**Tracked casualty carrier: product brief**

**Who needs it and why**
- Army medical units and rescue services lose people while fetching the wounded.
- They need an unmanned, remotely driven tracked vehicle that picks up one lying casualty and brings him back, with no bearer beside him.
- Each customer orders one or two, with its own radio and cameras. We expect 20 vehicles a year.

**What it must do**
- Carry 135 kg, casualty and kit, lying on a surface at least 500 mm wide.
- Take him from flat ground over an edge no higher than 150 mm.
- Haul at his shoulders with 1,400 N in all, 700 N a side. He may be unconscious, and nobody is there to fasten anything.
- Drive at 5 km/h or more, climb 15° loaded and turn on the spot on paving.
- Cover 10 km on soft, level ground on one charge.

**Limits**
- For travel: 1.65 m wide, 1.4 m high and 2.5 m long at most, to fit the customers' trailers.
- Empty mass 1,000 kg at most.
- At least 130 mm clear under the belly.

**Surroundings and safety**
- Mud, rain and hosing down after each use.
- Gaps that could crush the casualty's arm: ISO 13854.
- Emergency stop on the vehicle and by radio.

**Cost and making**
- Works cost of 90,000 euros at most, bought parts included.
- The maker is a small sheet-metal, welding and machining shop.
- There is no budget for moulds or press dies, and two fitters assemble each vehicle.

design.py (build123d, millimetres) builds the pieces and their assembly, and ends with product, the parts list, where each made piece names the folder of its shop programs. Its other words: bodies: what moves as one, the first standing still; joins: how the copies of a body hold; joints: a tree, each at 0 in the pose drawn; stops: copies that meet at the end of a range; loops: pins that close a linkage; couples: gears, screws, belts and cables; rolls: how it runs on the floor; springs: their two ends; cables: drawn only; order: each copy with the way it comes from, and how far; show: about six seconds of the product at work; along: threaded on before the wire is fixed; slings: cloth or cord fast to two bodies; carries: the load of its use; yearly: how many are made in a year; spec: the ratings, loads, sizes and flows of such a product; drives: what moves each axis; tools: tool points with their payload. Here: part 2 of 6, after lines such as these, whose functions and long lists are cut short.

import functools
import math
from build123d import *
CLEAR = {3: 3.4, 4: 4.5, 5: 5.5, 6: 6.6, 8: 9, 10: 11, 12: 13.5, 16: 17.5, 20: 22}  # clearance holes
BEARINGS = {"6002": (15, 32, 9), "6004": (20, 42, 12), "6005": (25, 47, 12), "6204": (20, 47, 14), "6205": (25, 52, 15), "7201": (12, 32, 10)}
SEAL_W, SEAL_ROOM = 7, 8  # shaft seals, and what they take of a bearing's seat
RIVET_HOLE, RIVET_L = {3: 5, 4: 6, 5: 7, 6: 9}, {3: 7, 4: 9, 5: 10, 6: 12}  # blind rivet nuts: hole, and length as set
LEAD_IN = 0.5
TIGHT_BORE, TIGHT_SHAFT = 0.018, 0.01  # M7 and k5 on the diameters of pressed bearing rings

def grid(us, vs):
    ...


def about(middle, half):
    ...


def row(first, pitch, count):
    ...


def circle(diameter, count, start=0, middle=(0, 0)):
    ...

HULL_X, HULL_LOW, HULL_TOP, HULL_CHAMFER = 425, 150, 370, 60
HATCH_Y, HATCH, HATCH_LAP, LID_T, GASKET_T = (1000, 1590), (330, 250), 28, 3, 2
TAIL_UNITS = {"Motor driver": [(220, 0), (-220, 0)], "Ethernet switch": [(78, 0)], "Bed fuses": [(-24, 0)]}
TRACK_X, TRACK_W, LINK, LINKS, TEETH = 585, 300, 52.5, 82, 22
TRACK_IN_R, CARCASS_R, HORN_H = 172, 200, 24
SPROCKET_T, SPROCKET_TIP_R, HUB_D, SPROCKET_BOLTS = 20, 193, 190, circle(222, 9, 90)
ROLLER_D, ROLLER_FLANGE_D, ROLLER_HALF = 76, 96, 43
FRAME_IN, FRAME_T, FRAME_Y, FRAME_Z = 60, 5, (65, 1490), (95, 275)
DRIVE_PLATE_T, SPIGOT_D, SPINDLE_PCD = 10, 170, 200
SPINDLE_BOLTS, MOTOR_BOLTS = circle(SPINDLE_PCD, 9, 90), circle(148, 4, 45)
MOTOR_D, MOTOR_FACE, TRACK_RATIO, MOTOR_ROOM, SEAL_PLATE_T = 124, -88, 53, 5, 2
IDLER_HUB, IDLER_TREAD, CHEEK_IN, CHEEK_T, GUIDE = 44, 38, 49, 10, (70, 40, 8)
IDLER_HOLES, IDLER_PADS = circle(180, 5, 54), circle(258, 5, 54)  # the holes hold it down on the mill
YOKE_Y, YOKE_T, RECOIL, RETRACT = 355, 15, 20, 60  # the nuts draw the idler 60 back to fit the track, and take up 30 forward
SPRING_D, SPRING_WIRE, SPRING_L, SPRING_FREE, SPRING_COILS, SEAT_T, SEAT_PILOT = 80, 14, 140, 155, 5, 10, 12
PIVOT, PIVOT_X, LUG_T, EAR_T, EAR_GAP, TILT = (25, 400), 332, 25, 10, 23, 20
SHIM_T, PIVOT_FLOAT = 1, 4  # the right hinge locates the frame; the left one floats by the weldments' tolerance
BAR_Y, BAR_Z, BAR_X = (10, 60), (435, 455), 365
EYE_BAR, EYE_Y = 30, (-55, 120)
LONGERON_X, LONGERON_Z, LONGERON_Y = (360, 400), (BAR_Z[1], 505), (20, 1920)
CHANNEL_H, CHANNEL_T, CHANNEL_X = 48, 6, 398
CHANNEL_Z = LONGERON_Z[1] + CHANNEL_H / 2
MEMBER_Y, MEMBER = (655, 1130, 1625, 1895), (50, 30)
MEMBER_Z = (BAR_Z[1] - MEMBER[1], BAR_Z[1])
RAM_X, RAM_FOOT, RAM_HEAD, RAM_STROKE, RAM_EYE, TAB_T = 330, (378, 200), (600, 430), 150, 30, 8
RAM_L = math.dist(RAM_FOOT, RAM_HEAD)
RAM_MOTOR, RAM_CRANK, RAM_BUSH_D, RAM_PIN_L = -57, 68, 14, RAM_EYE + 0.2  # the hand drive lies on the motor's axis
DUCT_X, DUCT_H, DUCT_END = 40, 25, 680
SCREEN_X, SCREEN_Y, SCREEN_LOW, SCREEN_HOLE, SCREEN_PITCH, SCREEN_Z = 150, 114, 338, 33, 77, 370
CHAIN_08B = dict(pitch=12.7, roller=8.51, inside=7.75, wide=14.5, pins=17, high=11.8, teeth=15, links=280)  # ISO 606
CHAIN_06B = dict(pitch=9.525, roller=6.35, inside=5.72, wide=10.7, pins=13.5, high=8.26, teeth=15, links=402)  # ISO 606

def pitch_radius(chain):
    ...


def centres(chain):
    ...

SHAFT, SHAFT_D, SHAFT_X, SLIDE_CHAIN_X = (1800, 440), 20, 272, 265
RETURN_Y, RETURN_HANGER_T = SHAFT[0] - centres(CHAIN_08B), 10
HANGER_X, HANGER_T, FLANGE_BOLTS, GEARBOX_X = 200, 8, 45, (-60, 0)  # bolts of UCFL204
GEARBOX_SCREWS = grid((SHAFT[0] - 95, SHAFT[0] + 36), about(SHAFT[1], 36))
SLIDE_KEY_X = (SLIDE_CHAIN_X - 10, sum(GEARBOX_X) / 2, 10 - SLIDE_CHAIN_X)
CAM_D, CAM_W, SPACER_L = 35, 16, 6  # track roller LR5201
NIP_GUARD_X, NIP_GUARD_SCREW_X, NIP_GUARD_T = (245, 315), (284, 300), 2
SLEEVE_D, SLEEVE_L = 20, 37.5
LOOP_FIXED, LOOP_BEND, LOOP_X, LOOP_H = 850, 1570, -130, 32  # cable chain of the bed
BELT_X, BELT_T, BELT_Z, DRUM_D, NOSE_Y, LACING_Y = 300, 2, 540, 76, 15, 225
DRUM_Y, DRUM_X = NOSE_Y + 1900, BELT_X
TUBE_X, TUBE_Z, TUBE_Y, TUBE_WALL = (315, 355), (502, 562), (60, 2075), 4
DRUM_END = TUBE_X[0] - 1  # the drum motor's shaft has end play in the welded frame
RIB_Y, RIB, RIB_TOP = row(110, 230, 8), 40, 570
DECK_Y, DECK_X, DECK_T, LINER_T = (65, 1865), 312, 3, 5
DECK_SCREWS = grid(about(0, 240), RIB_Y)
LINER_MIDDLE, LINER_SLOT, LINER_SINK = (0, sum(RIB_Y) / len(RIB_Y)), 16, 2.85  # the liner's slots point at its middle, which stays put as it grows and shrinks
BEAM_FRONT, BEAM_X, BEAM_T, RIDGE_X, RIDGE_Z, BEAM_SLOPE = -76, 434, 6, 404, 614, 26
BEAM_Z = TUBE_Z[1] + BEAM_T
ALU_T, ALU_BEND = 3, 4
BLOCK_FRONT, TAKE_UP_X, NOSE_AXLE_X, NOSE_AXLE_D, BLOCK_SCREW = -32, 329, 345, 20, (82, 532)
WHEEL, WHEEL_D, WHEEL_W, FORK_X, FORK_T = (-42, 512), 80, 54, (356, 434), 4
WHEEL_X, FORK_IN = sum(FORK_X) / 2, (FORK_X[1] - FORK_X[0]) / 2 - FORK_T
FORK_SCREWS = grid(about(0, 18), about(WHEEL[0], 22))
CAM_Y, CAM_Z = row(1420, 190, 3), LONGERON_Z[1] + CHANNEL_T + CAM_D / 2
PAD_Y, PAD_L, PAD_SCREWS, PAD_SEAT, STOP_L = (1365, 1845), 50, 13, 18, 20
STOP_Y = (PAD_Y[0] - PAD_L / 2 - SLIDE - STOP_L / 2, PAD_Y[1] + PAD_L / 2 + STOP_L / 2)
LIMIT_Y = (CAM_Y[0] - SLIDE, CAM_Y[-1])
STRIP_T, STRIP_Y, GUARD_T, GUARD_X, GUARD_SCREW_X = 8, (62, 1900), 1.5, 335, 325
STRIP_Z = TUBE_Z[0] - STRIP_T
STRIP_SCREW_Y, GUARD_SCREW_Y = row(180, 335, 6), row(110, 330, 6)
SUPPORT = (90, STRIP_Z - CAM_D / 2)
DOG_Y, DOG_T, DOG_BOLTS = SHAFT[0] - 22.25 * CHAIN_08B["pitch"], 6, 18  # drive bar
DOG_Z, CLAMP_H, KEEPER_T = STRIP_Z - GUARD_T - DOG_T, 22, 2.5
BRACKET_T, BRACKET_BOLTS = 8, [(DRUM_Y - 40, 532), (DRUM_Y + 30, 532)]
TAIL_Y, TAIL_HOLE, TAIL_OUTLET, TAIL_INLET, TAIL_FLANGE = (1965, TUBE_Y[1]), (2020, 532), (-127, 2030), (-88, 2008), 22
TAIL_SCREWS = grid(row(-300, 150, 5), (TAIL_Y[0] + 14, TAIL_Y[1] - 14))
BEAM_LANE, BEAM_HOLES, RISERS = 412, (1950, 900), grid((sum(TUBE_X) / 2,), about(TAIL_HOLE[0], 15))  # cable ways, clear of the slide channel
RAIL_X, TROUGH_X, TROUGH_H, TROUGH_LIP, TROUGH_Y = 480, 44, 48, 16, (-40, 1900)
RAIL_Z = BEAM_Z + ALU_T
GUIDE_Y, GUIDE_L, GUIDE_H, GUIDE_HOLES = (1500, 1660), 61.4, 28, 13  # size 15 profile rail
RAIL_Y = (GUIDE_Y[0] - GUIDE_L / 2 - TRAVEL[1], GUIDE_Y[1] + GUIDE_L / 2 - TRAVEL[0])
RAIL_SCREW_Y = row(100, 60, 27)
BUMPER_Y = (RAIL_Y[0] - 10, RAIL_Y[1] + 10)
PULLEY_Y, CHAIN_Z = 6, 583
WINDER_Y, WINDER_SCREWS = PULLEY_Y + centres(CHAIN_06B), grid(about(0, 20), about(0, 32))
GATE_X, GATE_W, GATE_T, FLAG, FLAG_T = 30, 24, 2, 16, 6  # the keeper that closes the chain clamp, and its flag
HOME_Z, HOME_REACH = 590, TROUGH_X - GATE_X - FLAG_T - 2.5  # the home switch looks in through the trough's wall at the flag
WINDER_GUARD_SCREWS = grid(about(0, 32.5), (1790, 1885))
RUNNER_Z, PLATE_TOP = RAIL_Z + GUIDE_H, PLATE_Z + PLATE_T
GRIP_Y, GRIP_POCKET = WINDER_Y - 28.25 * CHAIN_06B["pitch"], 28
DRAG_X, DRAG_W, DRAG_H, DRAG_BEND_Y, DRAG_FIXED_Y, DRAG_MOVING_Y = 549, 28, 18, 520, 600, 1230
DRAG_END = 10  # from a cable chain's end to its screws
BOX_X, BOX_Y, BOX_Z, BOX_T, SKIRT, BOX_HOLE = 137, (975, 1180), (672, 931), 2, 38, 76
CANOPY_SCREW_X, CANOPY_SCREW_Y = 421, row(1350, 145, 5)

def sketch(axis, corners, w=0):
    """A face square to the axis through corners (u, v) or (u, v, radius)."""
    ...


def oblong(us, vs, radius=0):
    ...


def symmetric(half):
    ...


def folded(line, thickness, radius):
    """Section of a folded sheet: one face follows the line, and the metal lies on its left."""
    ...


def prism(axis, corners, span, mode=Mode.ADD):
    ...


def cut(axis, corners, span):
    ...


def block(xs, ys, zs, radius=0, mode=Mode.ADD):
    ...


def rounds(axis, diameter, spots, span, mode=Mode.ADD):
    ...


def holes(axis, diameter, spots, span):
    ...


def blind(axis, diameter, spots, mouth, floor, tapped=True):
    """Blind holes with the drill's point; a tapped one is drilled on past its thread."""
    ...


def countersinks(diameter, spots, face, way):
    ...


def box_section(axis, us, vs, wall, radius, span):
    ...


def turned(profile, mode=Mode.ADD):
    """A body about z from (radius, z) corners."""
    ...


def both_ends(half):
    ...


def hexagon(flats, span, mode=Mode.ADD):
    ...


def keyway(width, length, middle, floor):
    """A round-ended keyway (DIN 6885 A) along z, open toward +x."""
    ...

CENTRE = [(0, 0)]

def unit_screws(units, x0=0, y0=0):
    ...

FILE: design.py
def make_yoke_back():
    with BuildPart() as back:
        prism("y", oblong(about(0, CHEEK_IN + CHEEK_T), about(0, SPRING_D / 2), 4), (0, YOKE_T))
        holes("y", 21, CENTRE, (0, YOKE_T))
    return back.part


def make_yoke_guide():
    with BuildPart() as guide:
        block(about(0, GUIDE[0] / 2), about(0, GUIDE[1] / 2), (0, GUIDE[2]))
        holes("z", 12.5, CENTRE, (0, GUIDE[2]))
    return guide.part


def make_recoil_spring():
    with BuildPart() as spring:
        turned(oblong((SPRING_D / 2 - SPRING_WIRE, SPRING_D / 2), (0, SPRING_L)))
    return spring.part


def make_spring_seat():
    pilot = SPRING_D / 2 - SPRING_WIRE - 1
    with BuildPart() as seat:
        turned([(10.5, -SEAT_PILOT), (pilot - 1, -SEAT_PILOT), (pilot, 1 - SEAT_PILOT), (pilot, 0), (SPRING_D / 2, 0), (SPRING_D / 2, SEAT_T - 1), (SPRING_D / 2 - 1, SEAT_T), (10.5, SEAT_T)])
    return seat.part


def make_recoil_stop():  # meets the yoke before the spring goes solid
    return make_ring(22, 28, (0, SPRING_L - SEAT_PILOT - RECOIL))


def bearing_bore(number, half, clear, tight=TIGHT_BORE, seal=0):
    """Inner corners of a hub with a bearing seat at its end, and room for a seal outside the bearing."""
    _, outside, width = BEARINGS[number]
    r, floor = (outside - tight) / 2, half - width - seal
    return [(clear / 2, floor), (r, floor), (r, half - LEAD_IN), (r + LEAD_IN, half)]


def idler_rim():
    """Half section of the idler from the hub outward, with draft from the middle plane."""
    tread, flange = TRACK_IN_R - HORN_H - 0.2, TRACK_IN_R - 0.2
    return [(35, IDLER_HUB), (36.5, 4, 8), (tread - 8, 4, 8), (tread - 7, IDLER_TREAD, 2), (tread - 0.6, IDLER_TREAD, 2), (tread, 12, 2.5), (flange - 0.4, 8, 4)]


def idler_web():
    """Windows in the web, and the pads through which the risers feed the rim."""
    pad = Solid.revolve(sketch("y", [(0, 0), (22, 0), (22, 4), (17, 4, 4), (16, IDLER_TREAD), (0, IDLER_TREAD)]), 360, Axis.Z)
    with Locations(*IDLER_PADS):
        add(pad)
    for way in (1, -1):
        with Locations(*(Plane((x, y, 0), z_dir=(0, 0, way)) for x, y in circle(176, 5, 18))):
            Cone(35, 35.3, 6, align=(Align.CENTER, Align.CENTER, Align.MIN), mode=Mode.SUBTRACT)


def make_idler():
    half = bearing_bore("6205", IDLER_HUB, 44, seal=SEAL_ROOM) + idler_rim()
    with BuildPart() as idler:
        turned(half + [(TRACK_IN_R - 0.2, 0)] + both_ends(half)[len(half):])
        idler_web()
        holes("z", CLEAR[8], IDLER_HOLES, about(0, 4))
    return idler.part


def fixed_axle(number, shoulder, half, thread, depth):
    """An axle between two bearings, screwed fast at both ends."""
    r, collar = (BEARINGS[number][0] + TIGHT_SHAFT) / 2, BEARINGS[number][0] / 2 + 2.5
    with BuildPart() as axle:
        turned(both_ends([(0, half), (r - LEAD_IN, half), (r, half - LEAD_IN), (r, shoulder), (collar, shoulder)]))
        for end in (1, -1):
            blind("z", thread, CENTRE, end * half, end * (half - depth))
    return axle.part


def seal_sleeve(number, gap):
    """Keeps a bearing on its axle against side thrust, and gives the seal's lips a stainless face."""
    bore, r, length = BEARINGS[number][0] / 2 + 0.05, BEARINGS[number][0] / 2 + 2.5, gap + SEAL_ROOM - 0.5
    with BuildPart() as sleeve:
        turned([(bore, 0), (r, 0), (r, length - 2), (r - 0.8, length), (bore, length)])
    return sleeve.part


def make_idler_axle_spacer():
    return seal_sleeve("6205", CHEEK_IN - IDLER_HUB)


def make_roller_axle_spacer():
    return seal_sleeve("6204", FRAME_IN - ROLLER_HALF)


def make_wheel_axle_spacer():
    return make_ring(16, 20, (0, FORK_IN - WHEEL_W / 2 - 0.5))


def make_idler_axle():
    return fixed_axle("6205", IDLER_HUB - SEAL_ROOM - BEARINGS["6205"][2], CHEEK_IN, 12, 26)


def make_roller_axle():
    return fixed_axle("6204", ROLLER_HALF - SEAL_ROOM - BEARINGS["6204"][2], FRAME_IN, 12, 24)


def make_track_roller():
    r = ROLLER_D / 2
    with BuildPart() as roller:
        turned(both_ends(bearing_bore("6204", ROLLER_HALF, 42, seal=SEAL_ROOM) + [(r - 1, ROLLER_HALF), (r, ROLLER_HALF - 1), (r, 13, 2), (ROLLER_FLANGE_D / 2, 8, 3)]))
    return roller.part


def make_drive_sprocket():
    root, corners = TRACK_IN_R - 0.2, []
    for k in range(TEETH):
        for r, across, radius in ((root, -14, 5), (SPROCKET_TIP_R, -7, 4), (SPROCKET_TIP_R, 7, 4), (root, 14, 5)):
            turn = math.tau * k / TEETH + across / r - math.pi / 2
            corners.append((r * math.cos(turn), r * math.sin(turn), radius))
    with BuildPart() as sprocket:
        prism("z", corners, about(0, SPROCKET_T / 2))
        holes("z", HUB_D + 0.05, CENTRE, about(0, SPROCKET_T))  # H8 on the hub gear's pilot
        holes("z", CLEAR[12], SPROCKET_BOLTS, about(0, SPROCKET_T))
        with BuildSketch(), PolarLocations(134, 9, 110):
            SlotOverall(60, 36, rotation=90)
        extrude(amount=SPROCKET_T, both=True, mode=Mode.SUBTRACT)
    return sprocket.part


# The traction drive lies along z, which points outward from the middle of the track
def make_hub_gear_spindle():
    face = -FRAME_IN - FRAME_T
    with BuildPart() as spindle:
        turned([(13, MOTOR_FACE), (SPIGOT_D / 2 - 1, MOTOR_FACE), (SPIGOT_D / 2, MOTOR_FACE + 1), (SPIGOT_D / 2, face), (115, face), (115, face + 24), (100, face + 24), (100, -31), (60, -31), (60, 40), (13, 40)])
        holes("z", 12, SPINDLE_BOLTS, (face, face + 22))
        holes("z", 8, MOTOR_BOLTS, (MOTOR_FACE, MOTOR_FACE + 16))
    return spindle.part


def make_hub_gear_hub():
    seat = -SPROCKET_T / 2
    with BuildPart() as hub:
        turned([(60.1, -30.5), (125, -30.5), (125, seat), (HUB_D / 2, seat), (HUB_D / 2, 12), (HUB_D / 2 - 2, 14), (HUB_D / 2 - 2, 95, 8), (0, 95), (0, 71), (13, 71), (13, 40.5), (60.1, 40.5)])
        holes("z", 12, SPROCKET_BOLTS, (-30.5, seat))
    return hub.part


def make_hub_gear_sun_shaft():
    with BuildPart() as shaft:
        turned([(0, MOTOR_FACE + 2), (12.9, MOTOR_FACE + 2), (12.9, 70), (0, 70)])
        block(about(0, 6), about(0, 6), (MOTOR_FACE, MOTOR_FACE + 30), mode=Mode.SUBTRACT)  # splined socket
    return shaft.part


def make_traction_motor_stator():
    r, back = MOTOR_D / 2, MOTOR_FACE - 230
    with BuildPart() as stator:
        turned([(12.05, MOTOR_FACE), (84, MOTOR_FACE), (84, MOTOR_FACE - 12), (r, MOTOR_FACE - 12), (r, back), (12.05, back), (12.05, back + 25), (35.5, back + 25), (35.5, MOTOR_FACE - 25), (12.05, MOTOR_FACE - 25)])
        holes("z", CLEAR[8], MOTOR_BOLTS, (MOTOR_FACE - 12, MOTOR_FACE))
    return stator.part


def make_traction_motor_rotor():
    back = MOTOR_FACE - 230
    with BuildPart() as rotor:
        turned([(0, MOTOR_FACE + 1), (12, MOTOR_FACE + 1), (12, MOTOR_FACE - 25.3), (35, MOTOR_FACE - 25.3), (35, back + 25.3), (12, back + 25.3), (12, back - 65), (0, back - 65)])
        block(*[about(0, 6.01)] * 2, (MOTOR_FACE, MOTOR_FACE + 28))
    return rotor.part


def make_traction_motor_brake():
    back = MOTOR_FACE - 230
    with BuildPart() as brake:
        turned(oblong((12.5, MOTOR_D / 2 - 1), (back - 50, back), 2))
    return brake.part


def make_traction_motor_encoder():
    back = MOTOR_FACE - 280
    with BuildPart() as encoder:
        turned([(12.5, back), (35, back), (35, back - 28, 4), (0, back - 28), (0, back - 17), (12.5, back - 17)])
    return encoder.part


def make_v_ring(shaft, high, wide):  # drawn free: it is stretched over its shaft, and its lip is pressed to the wall
    r = shaft / 2
    with BuildPart() as ring:
        turned([(r - 1.4, 3), (r + high - 2, -1.3), (r + high, -1.3), (r + high / 3, 5), (r + high - 3, 6), (r + high - 4, wide), (r - 1.4, wide)])
    return ring.part


def make_seal_plate():  # centred on the motor once the track frame is bolted on, and bedded on the hull in sealant
    return make_ring(MOTOR_D + 4, MOTOR_D + 24, (0, SEAL_PLATE_T))


# ---------------------------------------------------------------- tilt frame
def make_cross_bar():
    with BuildPart() as bar:
        box_section("x", about(0, (BAR_Y[1] - BAR_Y[0]) / 2), about(0, (BAR_Z[1] - BAR_Z[0]) / 2), 2.5, 4, about(0, BAR_X))
    return bar.part


def make_eye_bar():
    with BuildPart() as bar:
        block(about(0, EYE_BAR / 2), (0, EYE_Y[1] - EYE_Y[0]), about(0, EYE_BAR / 2))
        blind("y", 12, CENTRE, 0, 24)
    return bar.part


def make_eye_bolt():
    with BuildPart() as bolt:
        turned([(0, -20.5), (5, -20.5), (6, -19.5), (6, 0), (15, 0), (15, 4.5), (3.4, 10), (0, 10)])
        with Locations(Location((0, 0, 26), (90, 0, 0))):
            Torus(21, 6)
    return bolt.part


def make_pivot_ear():
    y, z = PIVOT
    with BuildPart() as ear:
        prism("x", [(BAR_Y[0], BAR_Z[0]), (BAR_Y[1], BAR_Z[0]), (y + 15, z - 15, 12), (y - 15, z - 15, 12)], about(0, EAR_T / 2))
        holes("x", 10.5, [PIVOT], about(0, EAR_T))
    return ear.part


def make_pivot_bush():
    with BuildPart() as bush:
        turned([(8, 1), (12, 1), (12, 0), (9, 0), (9, -10.4), (8.8, -11), (8, -11)])
    return bush.part


def hinge_sleeve(play):
    collar, end = LUG_T / 2 + 1 + play, EAR_GAP - SHIM_T
    with BuildPart() as sleeve:
        turned([(5.1, 0), (7.47, 0), (7.97, LEAD_IN), (7.97, collar), (11, collar), (11, end - LEAD_IN), (10.5, end), (5.1, end)])
    return sleeve.part


def make_pivot_sleeve():
    return hinge_sleeve(0.2)


def make_floating_sleeve():
    return hinge_sleeve(PIVOT_FLOAT)


def make_longeron():
    half = (LONGERON_X[1] - LONGERON_X[0]) / 2
    with BuildPart() as tube:
        box_section("y", about(0, half), LONGERON_Z, 2.5, 5, LONGERON_Y)
        holes("x", SLEEVE_D + 0.2, [SUPPORT], about(0, half))
    return tube.part


def crush_sleeve(length):
    """Keeps a roller's bolt from crushing its tube."""
    r = SLEEVE_D / 2
    with BuildPart() as sleeve:
        turned([(6.1, 0), (r - LEAD_IN, 0), (r, LEAD_IN), (r, length - LEAD_IN), (r - LEAD_IN, length), (6.1, length)])
    return sleeve.part


def make_support_sleeve():
    return crush_sleeve(LONGERON_X[1] - LONGERON_X[0])


def make_bed_roller_sleeve():
    return crush_sleeve(SLEEVE_L)


def make_slide_channel():
    depth = LONGERON_X[1] - LONGERON_X[0]
    with BuildPart() as channel:
        block((-depth, 0), LONGERON_Y, about(0, CHANNEL_H / 2))
        block((-depth, -CHANNEL_T), LONGERON_Y, about(0, CHANNEL_H / 2 - CHANNEL_T), mode=Mode.SUBTRACT)
        holes("x", CLEAR[8], grid(STOP_Y, about(0, 8)), (-CHANNEL_T, 0))
        holes("x", 12, grid(LIMIT_Y, (0,)), (-CHANNEL_T, 0))
    return channel.part


def make_slide_stop():
    with BuildPart() as stop:
        block((-30, 0), about(0, STOP_L / 2), about(0, 17.5))
        blind("x", 8, grid((0,), about(0, 8)), 0, -18)
    return stop.part


def make_cross_member():
    with BuildPart() as member:
        box_section("x", about(0, MEMBER[0] / 2), about(0, MEMBER[1] / 2), 2, 4, about(0, LONGERON_X[1]))
        holes("y", RIVET_HOLE[5], [(side * x, 0) for side, x in grid((1, -1), NIP_GUARD_SCREW_X)], (-MEMBER[0] / 2, 0))
    return member.part


def make_actuator_tab():
    (y, z), (front, rear), (low, top) = RAM_HEAD, about(MEMBER_Y[0], MEMBER[0] / 2), MEMBER_Z
    with BuildPart() as tab:
        prism("x", [(front, top - 4), (y - 15, z + 14, 12), (y - 15, z - 15, 12), (front, low - 18), (rear - 4, low - 8), (rear - 4, low), (front, low)], about(0, TAB_T / 2))
        holes("x", RAM_BUSH_D, [RAM_HEAD], about(0, TAB_T))  # H7 for the bush
    return tab.part


def hanger(half):
    front, rear = MEMBER_Y[2] + MEMBER[0] / 2, MEMBER_Y[3] - MEMBER[0] / 2
    ends = about(SHAFT[1], 11)
    prism("x", [(front, ends[0]), (front + 35, SHAFT[1] - half, 10), (rear - 20, SHAFT[1] - half, 10), (rear, ends[0]),
                (rear, ends[1]), (rear - 20, SHAFT[1] + half, 10), (front + 35, SHAFT[1] + half, 10), (front, ends[1])], about(0, HANGER_T / 2))
    holes("x", 36, [SHAFT], about(0, HANGER_T))


def make_bearing_hanger():
    with BuildPart() as plate:
        hanger(28)
        holes("x", 10, grid(about(SHAFT[0], FLANGE_BOLTS), SHAFT[1:]), about(0, HANGER_T))
    return plate.part


def make_motor_hanger():
    with BuildPart() as plate:
        hanger(46)
        holes("x", CLEAR[8], GEARBOX_SCREWS, about(0, HANGER_T))
    return plate.part


def make_return_hanger():
    z = SHAFT[1]
    with BuildPart() as plate:
        prism("x", [(BAR_Y[1], BAR_Z[0]), (RETURN_Y - 25, z - 16), (RETURN_Y + 28, z - 16, 10), (RETURN_Y + 28, BAR_Z[1], 10), (BAR_Y[1], BAR_Z[1])], about(0, RETURN_HANGER_T / 2))
        cut("x", oblong(about(RETURN_Y, 14), about(z, 6.25), 6.25), about(0, RETURN_HANGER_T))  # takes up the chain
    return plate.part


def make_nip_guard():  # round each driving sprocket of the slide
    (inner, outer), t = NIP_GUARD_X, NIP_GUARD_T
    front, rear, half = SHAFT[0] - 55, MEMBER_Y[3] - MEMBER[0] / 2, STRIP_Z - 5 - SHAFT[1]
    with BuildPart() as guard:
        prism("y", folded([(inner, -half), (outer, -half), (outer, half), (inner, half)], t, t), (front, rear - 3 * t))
        prism("z", folded([(outer, front), (outer, rear), (inner, rear)], t, t), about(0, half - 3 * t))
        holes("y", CLEAR[5], grid(NIP_GUARD_SCREW_X, (0,)), (rear - t, rear))
    return guard.part


def make_cable_duct():
    low, top = BAR_Z[1], BAR_Z[1] + DUCT_H
    with BuildPart() as duct:
        prism("y", folded(symmetric([(DUCT_X, low), (DUCT_X, top)]), 2, 2), (BAR_Y[0], DUCT_END))
    return duct.part


def make_perforated_plate():
    with BuildPart() as plate:
        prism("x", folded([(SCREEN_Y, SCREEN_LOW), (SCREEN_Y, BAR_Z[1]), (BAR_Y[1], BAR_Z[1])], 3, 3), about(0, SCREEN_X))
        holes("y", SCREEN_HOLE, grid(row(-SCREEN_PITCH, SCREEN_PITCH, 3), (SCREEN_Z,)), about(SCREEN_Y, 5))
        block(about(0, DUCT_X - 4), (BAR_Y[1] - 10, SCREEN_Y - 16), about(BAR_Z[1], 5), 4, Mode.SUBTRACT)
    return plate.part


def make_chain_tray():
    left, span = LOOP_X - 25, (BAR_Z[1], BAR_Z[1] + 1.5)
    with BuildPart() as tray:
        prism("z", [(left, BAR_Y[1] - 20), (LOOP_X + 25, BAR_Y[1] - 20), (LOOP_X + 25, LOOP_FIXED - 120, 20), (25, LOOP_FIXED - 50, 10), (25, MEMBER_Y[2] + 20), (left, MEMBER_Y[2] + 20)], span)
        holes("z", RIVET_HOLE[3], grid(about(0, 6), (LOOP_FIXED - DRAG_END,)), span)
        holes("z", 24, [(LOOP_X, DOG_Y - DRAG_END)], span)  # for the driver
    return tray.part


def make_rubber_rest():  # drawn free: the level frame presses it in by 1.5
    top = MEMBER_Z[0] - HULL_TOP + 1.5
    with BuildPart() as rest:
        turned([(0, -16), (4, -16), (4, 0), (20, 0), (20, top, 2), (0, top)])
    return rest.part


def ram_eye(z, way):
    block(about(0, RAM_EYE), about(0, TAB_T / 2 + 0.2), (z - way * 20, z + way * 22), mode=Mode.SUBTRACT)
    holes("y", 12.1, [(0, z)], about(0, RAM_EYE))


def make_tilt_actuator_housing():
    with BuildPart() as housing:
        block((-85, 28), about(0, 28), (30, 80), 27)
        prism("y", [(-15, 30), (-15, -15, 14), (15, -15, 14), (15, 30)], about(0, RAM_EYE / 2))
        rounds("z", 46, CENTRE, (80, RAM_L - 35))
        rounds("z", 54, [(RAM_MOTOR, 0)], (80, 205))  # motor
        for way in (1, -1):  # hand drive, for a 6 mm key
            cut("y", circle(7, 6, 0, (RAM_MOTOR, RAM_CRANK)), sorted((way * 18, way * 28)))
        holes("z", RAM_EYE + 0.2, CENTRE, (70, RAM_L))
        ram_eye(0, 1)
    return housing.part


def make_tilt_actuator_rod():
    with BuildPart() as rod:
        turned([(0, 75), (RAM_EYE / 2, 75), (RAM_EYE / 2, RAM_L + 15, 2), (0, RAM_L + 15)])
        ram_eye(RAM_L, -1)
    return rod.part


def make_shoulder_screw():
    with BuildPart() as screw:
        turned([(0, -RAM_PIN_L - 16), (4, -RAM_PIN_L - 16), (5, -RAM_PIN_L - 15), (5, -RAM_PIN_L), (5.98, -RAM_PIN_L), (5.98, 0), (9, 0), (9, 8), (8, 9), (0, 9)])
        hexagon(6, (4, 9), Mode.SUBTRACT)
    return screw.part


def make_cross_shaft():
    r = SHAFT_D / 2
    with BuildPart() as shaft:
        turned(both_ends([(0, SHAFT_X), (r - LEAD_IN, SHAFT_X), (r, SHAFT_X - LEAD_IN)]))
        for x in SLIDE_KEY_X:
            keyway(6, 25, x, r - 3.5)
    return shaft.part


def make_key(width, height, length):
    with BuildPart() as key:
        prism("x", oblong(about(0, width / 2), about(0, length / 2), width / 2), (0, height))
    return key.part


def keyed_bore(diameter, width, depth, span):
    holes("z", diameter, CENTRE, span)
    block((0, diameter / 2 + depth), about(0, width / 2), span, mode=Mode.SUBTRACT)


def chain_teeth(chain, start):
    """A sprocket's toothed plate, with a gap at the angle start."""
    seat, flank, corners = 0.505 * chain["roller"], 0.96 * chain["pitch"], []
    root = pitch_radius(chain) - 2 * seat
    for k in range(chain["teeth"]):
        for way in (-1, 0, 1):  # a gap of 60 degrees
            corner = (Vector(root, 0) + Vector(abs(way) * flank, 0).rotate(Axis.Z, 30 * way)).rotate(Axis.Z, start + 360 * k / chain["teeth"])
            corners.append((corner.X, corner.Y, 0 if way else seat))
    prism("z", corners, about(0, 0.46 * chain["inside"]))


def hub_sprocket(chain, hub, length, bore, key, screw):
    """The driving sprocket; its keyway and set screw point along +x, away from the chain's runs."""
    with BuildPart() as sprocket:
        chain_teeth(chain, 0)
        rounds("z", hub, CENTRE, (0, length))
        keyed_bore(bore, *key, (-10, length))
        holes("x", screw, [(0, length - 8)], (0, hub))
    return sprocket.part


def make_slide_sprocket():
    return hub_sprocket(CHAIN_08B, 45, 24, SHAFT_D, (6, 2.8), 6)


def make_carriage_sprocket():
    return hub_sprocket(CHAIN_06B, 34, 22, 15, (5, 2.3), 5)


def return_sprocket(chain, seat):
    with BuildPart() as sprocket:
        chain_teeth(chain, 180)
        holes("z", seat + 0.1, CENTRE, about(0, 10))
        turned(oblong((seat / 2 + 0.05, seat / 2 + 6), about(0, 4)))
    return sprocket.part


def make_slide_return_sprocket():
    return return_sprocket(CHAIN_08B, 20)


def make_carriage_return_sprocket():
    return return_sprocket(CHAIN_06B, 16)


def make_ring(bore, outside, span):
    with BuildPart() as ring:
        turned(oblong((bore / 2, outside / 2), span))
    return ring.part


def roller_chain(chain):
    """A closed loop from the driving sprocket at the origin toward -x; the side plates run through as bands."""
    p, span, pitch, teeth = pitch_radius(chain), centres(chain), chain["pitch"], chain["teeth"]
    run, pins = span / pitch, []
    for k in range(chain["links"]):
        s, half = divmod(k - teeth / 4, run + teeth / 2)[::-1]
        half = -1 if half else 1
        turn = max(s - run, 0) * math.tau / teeth
        x, y = span / 2 - min(s, run) * pitch - p * math.sin(turn), p * math.cos(turn)
        pins.append((half * x - span / 2, -half * y))
    loop = lambda r: oblong((-span - r, r), about(0, r), r)
    with BuildPart() as links:
        for way in (1, -1):
            sides = sorted((way * chain["inside"] / 2, way * chain["wide"] / 2))
            prism("z", loop(p + chain["high"] / 2), sides)
            cut("z", loop(p - chain["high"] / 2), sides)
        rounds("z", chain["roller"], pins, about(0, chain["pins"] / 2))
    return links.part


def make_slide_chain():
    return roller_chain(CHAIN_08B)


def make_carriage_chain():
    return roller_chain(CHAIN_06B)


def make_flange_bearing_housing():
    with BuildPart() as housing:
        with BuildSketch():
            Circle(30)
            with Locations((-FLANGE_BOLTS, 0), (FLANGE_BOLTS, 0)):
                Circle(11.5)
            make_hull()
        extrude(amount=12)
        turned([(0, 12), (28, 12), (27, 25.5), (0, 25.5)])
        holes("z", 28.3, CENTRE, (0, 26))
        holes("z", 12, grid(about(0, FLANGE_BOLTS), (0,)), (0, 12))
    return housing.part


def make_slide_gearmotor_case():
    y, z = SHAFT
    with BuildPart() as case:
        prism("x", oblong((y - 108, y + 47), about(z, 45), 10), GEARBOX_X)
        rounds("x", 80, [(y - 62, z)], (GEARBOX_X[1], 125))  # motor
        rounds("x", 74, [(y - 62, z)], (125, 160))  # brake
        rounds("x", 48, [(y - 62, z)], (160, 180))  # encoder
        holes("x", 35.1, [SHAFT], GEARBOX_X)
        holes("x", 8, GEARBOX_SCREWS, (GEARBOX_X[0], GEARBOX_X[0] + 16))
    return case.part


def make_slide_gearmotor_output():
    span = about(0, (GEARBOX_X[1] - GEARBOX_X[0] - 1) / 2)
    with BuildPart() as shaft:
        rounds("z", 35, CENTRE, span)
        keyed_bore(SHAFT_D, 6, 2.8, span)
    return shaft.part


def cable_chain(width, height, radius, fixed, moving, on_edge=False, pitch=25):
    """A plastic cable chain in its yz plane: the lower run reaches to y = fixed, the upper to y = moving, and the bend faces -y."""
    out, inner = radius + height / 2, radius - height / 2
    run = lambda a, b: [(fixed, -a), (-a, -a, a), (-a, a, a), (moving, a), (moving, b), (-b, b, b), (-b, -b, b), (fixed, -b)]
    gaps = [Pos(0, y, way * radius) for way, end in ((1, moving), (-1, fixed)) for y in row(pitch / 2, pitch, int(end / pitch))]
    gaps += [Rot(turn, 0, 0) * Pos(0, 0, radius) for turn in row(18, 36, 5)]
    with BuildPart() as chain:
        prism("x", run(out, inner), about(0, width / 2))
        cut("x", run(out - 2, inner + 2), about(0, width / 2 - 4))
        with Locations(*gaps):
            Box(width - 8, pitch * 0.55, height + 2, mode=Mode.SUBTRACT)  # between the cross bars
        for end, way in ((fixed, -1), (moving, 1)):  # end brackets
            ys, screws = (end - 12, end + 2 * DRAG_END), (end + DRAG_END,)
            if on_edge:
                block((-way * width / 2, -way * (width / 2 - 3)), ys, about(way * radius, height / 2))
                holes("x", CLEAR[3], grid(screws, about(way * radius, 6)), about(0, width / 2))
            else:
                foot = way * radius - height / 2
                block(about(0, width / 2), ys, (foot, foot + 3))
                holes("z", CLEAR[3], grid(about(0, 6), screws), (foot, foot + 3))
    return chain.part


def make_bed_cable_chain():
    return cable_chain(DOG_Z - BAR_Z[1] - 1.5, LOOP_H, -LOOP_X / 2, LOOP_BEND - LOOP_FIXED, LOOP_BEND - DOG_Y, on_edge=True)


def make_carriage_cable_chain():
    return cable_chain(DRAG_W, DRAG_H, (PLATE_TOP - BEAM_Z) / 2, DRAG_FIXED_Y - DRAG_BEND_Y, DRAG_MOVING_Y - DRAG_BEND_Y)


# ---------------------------------------------------------------- bed
def left_hand(piece):
    with BuildPart() as other:
        add(piece)
        mirror(about=Plane.YZ, mode=Mode.REPLACE)
    return other.part


def make_right_bed_tube():
    (inner, outer), low = TUBE_X, TUBE_Z[0]
    with BuildPart() as tube:
        box_section("y", TUBE_X, TUBE_Z, TUBE_WALL, 0, TUBE_Y)
        for wall, sleeved, bolted in (((outer - TUBE_WALL, outer), 12.2, 16), ((inner, inner + TUBE_WALL), SLEEVE_D + 0.5, CLEAR[8])):
            holes("x", sleeved, grid(CAM_Y, (CAM_Z,)), wall)
            holes("x", bolted, BRACKET_BOLTS, wall)
        holes("x", 30, [TAIL_HOLE], (inner, inner + TUBE_WALL))
        holes("z", 22, RISERS, (TUBE_Z[1] - TUBE_WALL, TUBE_Z[1]))
        holes("x", 14, [(DRUM_Y, BELT_Z)], (inner, inner + TUBE_WALL))
        holes("x", CLEAR[8], [BLOCK_SCREW], (outer - TUBE_WALL, outer))
        holes("x", RIVET_HOLE[6], [(y + dy, CHANNEL_Z) for y in PAD_Y for dy in about(0, PAD_SCREWS)], (outer - TUBE_WALL, outer))
        holes("z", RIVET_HOLE[6], grid((sum(TUBE_X) / 2,), STRIP_SCREW_Y), (low, low + TUBE_WALL))
        holes("z", CLEAR[8], grid((GUARD_SCREW_X,), about(DOG_Y, DOG_BOLTS)), (low, low + TUBE_WALL))
    return tube.part


def make_left_bed_tube():
    return left_hand(make_right_bed_tube())


def make_bed_rib():
    with BuildPart() as rib:
        box_section("x", about(0, RIB / 2), about(0, RIB / 2), 3, 0, about(0, TUBE_X[0]))
        holes("z", RIVET_HOLE[5], [(x, 0) for x, y in DECK_SCREWS if y == RIB_Y[0]], (RIB / 2 - 3, RIB / 2))
    return rib.part


def trough_holes(x, span):
    block(about(x, CLEAR[10] / 2), (PULLEY_Y - 12, PULLEY_Y + 8), span, CLEAR[10] / 2, Mode.SUBTRACT)  # takes up the chain
    holes("z", 24, [(x, WINDER_Y)], span)
    holes("z", CLEAR[6], [(x + dx, WINDER_Y + dy) for dx, dy in WINDER_SCREWS], span)


def make_beam_floor():
    edge, lobe, span = RAIL_X + TROUGH_X, DRAG_X + DRAG_W / 2 + 2, about(0, BEAM_T / 2)
    with BuildPart() as floor:
        prism("z", [(TUBE_X[0], BEAM_FRONT, 2), (BEAM_X, BEAM_FRONT), (BEAM_X, TROUGH_Y[0] + 10), (edge, TROUGH_Y[0] + 10, 5), (edge, DRAG_FIXED_Y - 50, 5), (lobe, DRAG_FIXED_Y - 50, 5),
                    (lobe, DRAG_FIXED_Y + 25, 5), (edge, DRAG_FIXED_Y + 25, 5), (edge, TROUGH_Y[1], 5), (BEAM_X, TROUGH_Y[1]), (BEAM_X, TUBE_Y[1]), (TUBE_X[0], TUBE_Y[1])], span)
        trough_holes(RAIL_X, span)
        holes("z", 4, grid((RAIL_X,), RAIL_SCREW_Y), span)
        holes("z", 3, grid(about(DRAG_X, 6), (DRAG_FIXED_Y + DRAG_END,)), span)
        holes("z", 5, grid((RAIL_X,), BUMPER_Y), span)
        holes("z", 6, [(WHEEL_X + dx, y) for dx, y in FORK_SCREWS], span)
        holes("z", 30, grid((BEAM_LANE,), BEAM_HOLES), span)
        block(about(RISERS[0][0], 15), about(TAIL_HOLE[0], 30), span, 15, Mode.SUBTRACT)
    return floor.part


def make_right_beam_cover():
    slope = math.radians(BEAM_SLOPE)
    toe = BEAM_Z + ALU_T * math.cos(slope)
    with BuildPart() as cover:
        prism("y", folded([(BEAM_X, BEAM_Z), (BEAM_X, RIDGE_Z), (RIDGE_X, RIDGE_Z), (RIDGE_X - (RIDGE_Z - toe) / math.tan(slope), toe)], ALU_T, ALU_BEND), (BEAM_FRONT, TUBE_Y[1]))
        holes("z", RIVET_HOLE[5], grid((CANOPY_SCREW_X,), CANOPY_SCREW_Y), (RIDGE_Z - ALU_T, RIDGE_Z))
    return cover.part


def make_left_beam_cover():
    return left_hand(make_right_beam_cover())


def make_right_nose_block():
    play = TUBE_WALL + 0.2
    with BuildPart() as nose:
        block(TUBE_X, (BLOCK_FRONT, TUBE_Y[0]), TUBE_Z)
        prism("y", oblong((TUBE_X[0] + play, TUBE_X[1] - play), (TUBE_Z[0] + play, TUBE_Z[1] - play), 3), (TUBE_Y[0], TUBE_Y[0] + 40))
        cut("x", oblong((NOSE_Y - 22, NOSE_Y + 25), about(BELT_Z, NOSE_AXLE_D / 2 + 0.1), NOSE_AXLE_D / 2 + 0.1), TUBE_X)
        holes("y", CLEAR[8], [(TAKE_UP_X, BELT_Z)], (BLOCK_FRONT, NOSE_Y))
        blind("x", 8, [BLOCK_SCREW], TUBE_X[1] - play, TUBE_X[1] - 20)
    return nose.part


def make_left_nose_block():
    return left_hand(make_right_nose_block())


def make_nose_axle():
    r = NOSE_AXLE_D / 2
    with BuildPart() as axle:
        turned(both_ends([(0, NOSE_AXLE_X), (r - LEAD_IN, NOSE_AXLE_X), (r, NOSE_AXLE_X - LEAD_IN)]))
        holes("y", 8, grid((0,), about(0, TAKE_UP_X)), about(0, r))
    return axle.part


def make_nose_tube():
    with BuildPart() as tube:
        turned(oblong((DRUM_D / 2 - 3, DRUM_D / 2), about(0, DRUM_X - 4)))
    return tube.part


def make_nose_cap():
    r = DRUM_D / 2
    with BuildPart() as cap:
        turned([(18, -24), *bearing_bore("6004", 0, 36), (r - LEAD_IN, 0), (r, -LEAD_IN), (r, -4), (r - 3.15, -4), (r - 3.15, -23), (r - 4.15, -24)])
    return cap.part


def make_nose_disc():
    bore, r, t = NOSE_AXLE_D / 2 + 0.1, DRUM_D / 2 + BELT_T, TUBE_X[0] - DRUM_X
    with BuildPart() as disc:
        turned([(bore, 0), (13, 0), (13, 0.5), (r, 0.5), (r, t - 1.3), (r - 1, t - 0.3), (bore, t - 0.3)])
    return disc.part


def make_drum_motor_shell():
    with BuildPart() as shell:
        turned(both_ends([(31, DRUM_X - 25), (10.05, DRUM_X - 25), (10.05, DRUM_X), (DRUM_D / 2 - 1, DRUM_X), (DRUM_D / 2, DRUM_X - 1)]))
    return shell.part


def make_drum_motor_core():
    with BuildPart() as core:
        rounds("z", 20, CENTRE, about(0, DRUM_END))
        rounds("z", 60, CENTRE, (-60, DRUM_X - 25.3))  # motor, brake and encoder
        rounds("z", 56, CENTRE, (25.3 - DRUM_X, -60))  # planetary gearbox
        for end, side in grid((1, -1), (1, -1)):
            block(about(0, 10), (side * 8, side * 10), (end * (DRUM_END - BRACKET_T), end * DRUM_END), mode=Mode.SUBTRACT)
    return core.part


def make_drum_bracket():
    span = about(0, BRACKET_T / 2)
    with BuildPart() as bracket:
        prism("x", oblong((DRUM_Y - 55, DRUM_Y + 44), (TUBE_Z[0] + 8, TUBE_Z[1] + 4), 8), span)
        cut("x", oblong(about(DRUM_Y, 10.15), about(BELT_Z, 8.1), 2), span)  # takes the drum's torque on its flats
        holes("x", 8, BRACKET_BOLTS, span)
    return bracket.part


def make_belt():
    loop = lambda r: oblong((NOSE_Y - r, DRUM_Y + r), about(BELT_Z, r), r)
    with BuildPart() as belt:
        prism("x", loop(DRUM_D / 2 + BELT_T), about(0, BELT_X))
        cut("x", loop(DRUM_D / 2), about(0, BELT_X))
    return belt.part


def make_belt_lacing():
    with BuildPart() as lacing:
        block(about(0, BELT_X - 8), about(0, 1), (0, 0.8))
        with GridLocations(24, 0, 24, 1):
            Box(16, 14, 0.8, align=(Align.CENTER, Align.CENTER, Align.MIN))
    return lacing.part


def make_bed_deck():
    with BuildPart() as deck:
        block(about(0, DECK_X), DECK_Y, (0, DECK_T), 10)
        holes("z", CLEAR[5], DECK_SCREWS, (0, DECK_T))
    return deck.part


def liner_slots():
    return [Pos(x, y) * Rot(0, 0, math.degrees(math.atan2(y - LINER_MIDDLE[1], x - LINER_MIDDLE[0]))) for x, y in DECK_SCREWS]


def make_deck_liner():  # it slides under its screws, which are set flush and no tighter
    with BuildPart() as liner:
        block(about(0, DECK_X), DECK_Y, (0, LINER_T), 10)
        with BuildSketch(), Locations(*liner_slots()):
            SlotCenterToCenter(LINER_SLOT, CLEAR[5])
        extrude(amount=LINER_T, mode=Mode.SUBTRACT)
        chamfer(liner.faces().sort_by(Axis.Z)[-1].inner_wires().edges(), LINER_SINK)  # seats the heads, ISO 10642 M5
    return liner.part

def make_right_wear_strip():
    with BuildPart() as strip:
        block(TUBE_X, STRIP_Y, (0, STRIP_T))
        countersinks(6, grid((sum(TUBE_X) / 2,), STRIP_SCREW_Y), 0, -1)
        holes("z", 5, grid((GUARD_SCREW_X,), GUARD_SCREW_Y), (0, STRIP_T))
        holes("z", 8, grid((GUARD_SCREW_X,), about(DOG_Y, DOG_BOLTS)), (0, STRIP_T))
    return strip.part


def make_left_wear_strip():
    return left_hand(make_right_wear_strip())


def make_bottom_guard():
    with BuildPart() as guard:
        block(about(0, GUARD_X), STRIP_Y, (0, GUARD_T), 10)
        holes("z", CLEAR[5], grid(about(0, GUARD_SCREW_X), GUARD_SCREW_Y), (0, GUARD_T))
        holes("z", CLEAR[8], grid(about(0, GUARD_SCREW_X), about(DOG_Y, DOG_BOLTS)), (0, GUARD_T))
    return guard.part


def make_drive_bar():
    with BuildPart() as bar:
        block(about(0, GUARD_X + 1), about(DOG_Y, 32), (0, DOG_T), 8)
        countersinks(8, grid(about(0, GUARD_SCREW_X), about(DOG_Y, DOG_BOLTS)), 0, -1)
        holes("z", 3, grid(about(LOOP_X, 6), (DOG_Y - DRAG_END,)), (0, DOG_T))
        holes("z", 6, grid(about(0, SLIDE_CHAIN_X - 17), about(DOG_Y, 16)), (0, DOG_T))
    return bar.part


def make_slide_clamp():
    chain, low = CHAIN_08B, -CLAMP_H
    roof = SHAFT[1] + pitch_radius(chain) + chain["high"] / 2 + 0.1 - DOG_Z
    with BuildPart() as clamp:
        block((-25, 15), about(0, 25), (low, 0))
        block(about(0, chain["pins"] / 2 + 0.2), about(0, 25), (low, roof), mode=Mode.SUBTRACT)
        for y in row(-1.5 * chain["pitch"], chain["pitch"], 4):  # teeth that stand between the chain's rollers
            block(about(0, 3.5), about(y, 2), (low, roof))
        holes("z", CLEAR[6], grid((-17,), about(0, 16)), (low, 0))
    return clamp.part


def make_chain_keeper():  # keeps the chain up on the clamp's teeth
    with BuildPart() as keeper:
        block((-25, 15), about(0, 25), (-KEEPER_T, 0), 3)
        holes("z", CLEAR[6], grid((-17,), about(0, 16)), (-KEEPER_T, 0))
    return keeper.part


def make_guide_pad():
    depth = CHANNEL_X - CHANNEL_T - TUBE_X[1] - 0.5
    with BuildPart() as pad:
        block(about(0, PAD_L / 2), about(0, 15), (0, depth), 3)
        with Locations(*((x, 0, depth) for x in about(0, PAD_SCREWS))):
            CounterBoreHole(4.1, 5.5, depth - PAD_SEAT + 0.2)  # the screws seat on steel sleeves, not on the plastic
    return pad.part


def make_roller_spacer():
    with BuildPart() as spacer:
        turned([(6.1, 0), (9.5, 0), (10, LEAD_IN), (10, SPACER_L - 2), (8.5, SPACER_L - LEAD_IN), (8.5, SPACER_L), (6.1, SPACER_L)])
    return spacer.part


def make_wheel_fork():
    (y, z), half, top = WHEEL, FORK_IN + FORK_T, TUBE_Z[1]
    with BuildPart() as fork:
        prism("y", folded(symmetric([(half, z - 14), (half, top)]), FORK_T, FORK_T), about(y, 32))
        for way in (1, -1):
            cut("x", [(y + way * 32, top - 20), (y + way * 12, z - 14), (y + way * 32, z - 14)], about(0, half))
        holes("x", CLEAR[8], [WHEEL], about(0, half))
        holes("z", CLEAR[6], FORK_SCREWS, (top - FORK_T, top))
    return fork.part


def make_nose_wheel():
    with BuildPart() as wheel:
        turned(both_ends(bearing_bore("6002", WHEEL_W / 2, 26, tight=0.08) + [(WHEEL_D / 2, WHEEL_W / 2, 4)]))
    return wheel.part


def make_wheel_axle():
    return fixed_axle("6002", WHEEL_W / 2 - BEARINGS["6002"][2], FORK_IN, 8, 15)


def make_tail_tray():
    (front, rear), low = TAIL_Y, TUBE_Z[0]
    with BuildPart() as tray:
        prism("x", folded([(front + TAIL_FLANGE, BEAM_Z), (front, BEAM_Z), (front, low), (rear, low), (rear, BEAM_Z), (rear - TAIL_FLANGE, BEAM_Z)], ALU_T, ALU_BEND), about(0, TUBE_X[0]))
        holes("z", RIVET_HOLE[5], TAIL_SCREWS, (BEAM_Z - ALU_T, BEAM_Z))
        holes("z", RIVET_HOLE[4], unit_screws(TAIL_UNITS, 0, TAIL_HOLE[0]), (low, low + ALU_T))
        holes("z", 25.4, [TAIL_OUTLET, TAIL_INLET], (low, low + ALU_T))
    return tray.part


def make_tail_ledge():  # completes the tray's flange at each end, its welds dressed flush
    with BuildPart() as ledge:
        block(about(0, TAIL_FLANGE / 2), (TAIL_Y[0] + TAIL_FLANGE, TAIL_Y[1] - TAIL_FLANGE), (BEAM_Z - ALU_T, BEAM_Z))
    return ledge.part


def make_tail_gasket():  # drawn at its free thickness
    with BuildPart() as gasket:
        block(about(0, TUBE_X[0] - 2), TAIL_Y, (0, GASKET_T), 5)
        block(about(0, TUBE_X[0] - TAIL_FLANGE), (TAIL_Y[0] + TAIL_FLANGE, TAIL_Y[1] - TAIL_FLANGE), (0, GASKET_T), 5, Mode.SUBTRACT)
        holes("z", CLEAR[5], TAIL_SCREWS, (0, GASKET_T))
    return gasket.part


def make_tail_lid():
    with BuildPart() as lid:
        block(about(0, TUBE_X[0] - 2), TAIL_Y, (0, ALU_T), 5)
        holes("z", CLEAR[5], TAIL_SCREWS, (0, ALU_T))
        holes("z", 25.4, [TAIL_OUTLET], (0, ALU_T))
    return lid.part


# ---------------------------------------------------------------- carriages, about the middle of the rail
def make_rail_trough():
    top, span = BEAM_Z + TROUGH_H, (BEAM_Z, RAIL_Z)
    with BuildPart() as trough:
        prism("y", folded(symmetric([(TROUGH_LIP - TROUGH_X, top), (-TROUGH_X, top), (-TROUGH_X, BEAM_Z)]), ALU_T, ALU_BEND), TROUGH_Y)
        trough_holes(0, span)
        holes("z", CLEAR[4], grid((0,), RAIL_SCREW_Y), span)
        holes("z", CLEAR[5], grid((0,), BUMPER_Y), span)
        holes("x", 12, [(GRIP_Y, HOME_Z)], about(0, TROUGH_X))
        block(about(0, GATE_X + FLAG_T + 0.5), about(GRIP_Y, GATE_W / 2 + 3), (top - ALU_T, top), 2, Mode.SUBTRACT)  # lets the keeper in
        holes("z", 3, WINDER_GUARD_SCREWS, (top - ALU_T, top))
    return trough.part


def make_winder_guard():  # over each driving sprocket of the carriages
    top, rear = BEAM_Z + TROUGH_H, TROUGH_Y[1] + 3
    with BuildPart() as guard:
        prism("x", folded([(WINDER_Y - 85, top), (rear, top), (rear, BEAM_Z)], BOX_T, BOX_T), about(0, TROUGH_X))
        holes("z", CLEAR[3], WINDER_GUARD_SCREWS, (top, top + BOX_T))
    return guard.part


def rail_section(play):
    return symmetric([(7.5 + play, -play), (7.5 + play, 6.75), (5.5 + play, 8.7), (5.5 + play, 10.2), (7.5 + play, 12), (7.5 + play, 14.25 + play), (6.75 + play, 15 + play)])


def make_profile_rail():
    with BuildPart() as rail:
        prism("y", rail_section(0), RAIL_Y)
        with Locations(*((0, y, 15) for y in RAIL_SCREW_Y)):
            CounterBoreHole(2.25, 3.75, 5.3, 15)
    return rail.part


def make_rail_block():
    with BuildPart() as slider:
        block(about(0, 17), about(0, 19.7), (4.3, GUIDE_H))
        block(about(0, 16.5), about(0, GUIDE_L / 2), (4.3, GUIDE_H - 1.2))
        cut("y", rail_section(0.1), about(0, GUIDE_L))
        holes("z", 4, grid(about(0, GUIDE_HOLES), about(0, GUIDE_HOLES)), (GUIDE_H - 5, GUIDE_H))
    return slider.part


def make_rail_bumper():
    with BuildPart() as bumper:
        block(about(0, 14), about(0, 10), (0, 20), 2)
        holes("z", CLEAR[5], CENTRE, (0, 20))
    return bumper.part


def make_carriage_gearmotor_case():
    with BuildPart() as case:
        block(about(0, 40), about(0, 42), (-62, 0), 10)
        rounds("y", 62, [(0, -32)], (42, 165))  # motor
        rounds("y", 52, [(0, -32)], (165, 205))  # brake and encoder
        holes("z", 15.1, CENTRE, (-50, 0))
        holes("z", 6, WINDER_SCREWS, (-14, 0))
    return case.part


def make_carriage_gearmotor_shaft():
    top = CHAIN_Z - TUBE_Z[1] + 22
    with BuildPart() as shaft:
        rounds("z", 15, CENTRE, (-49.8, top))
        block((0, 9.5), about(0, 2.5), (top - 24, top))  # its key
    return shaft.part
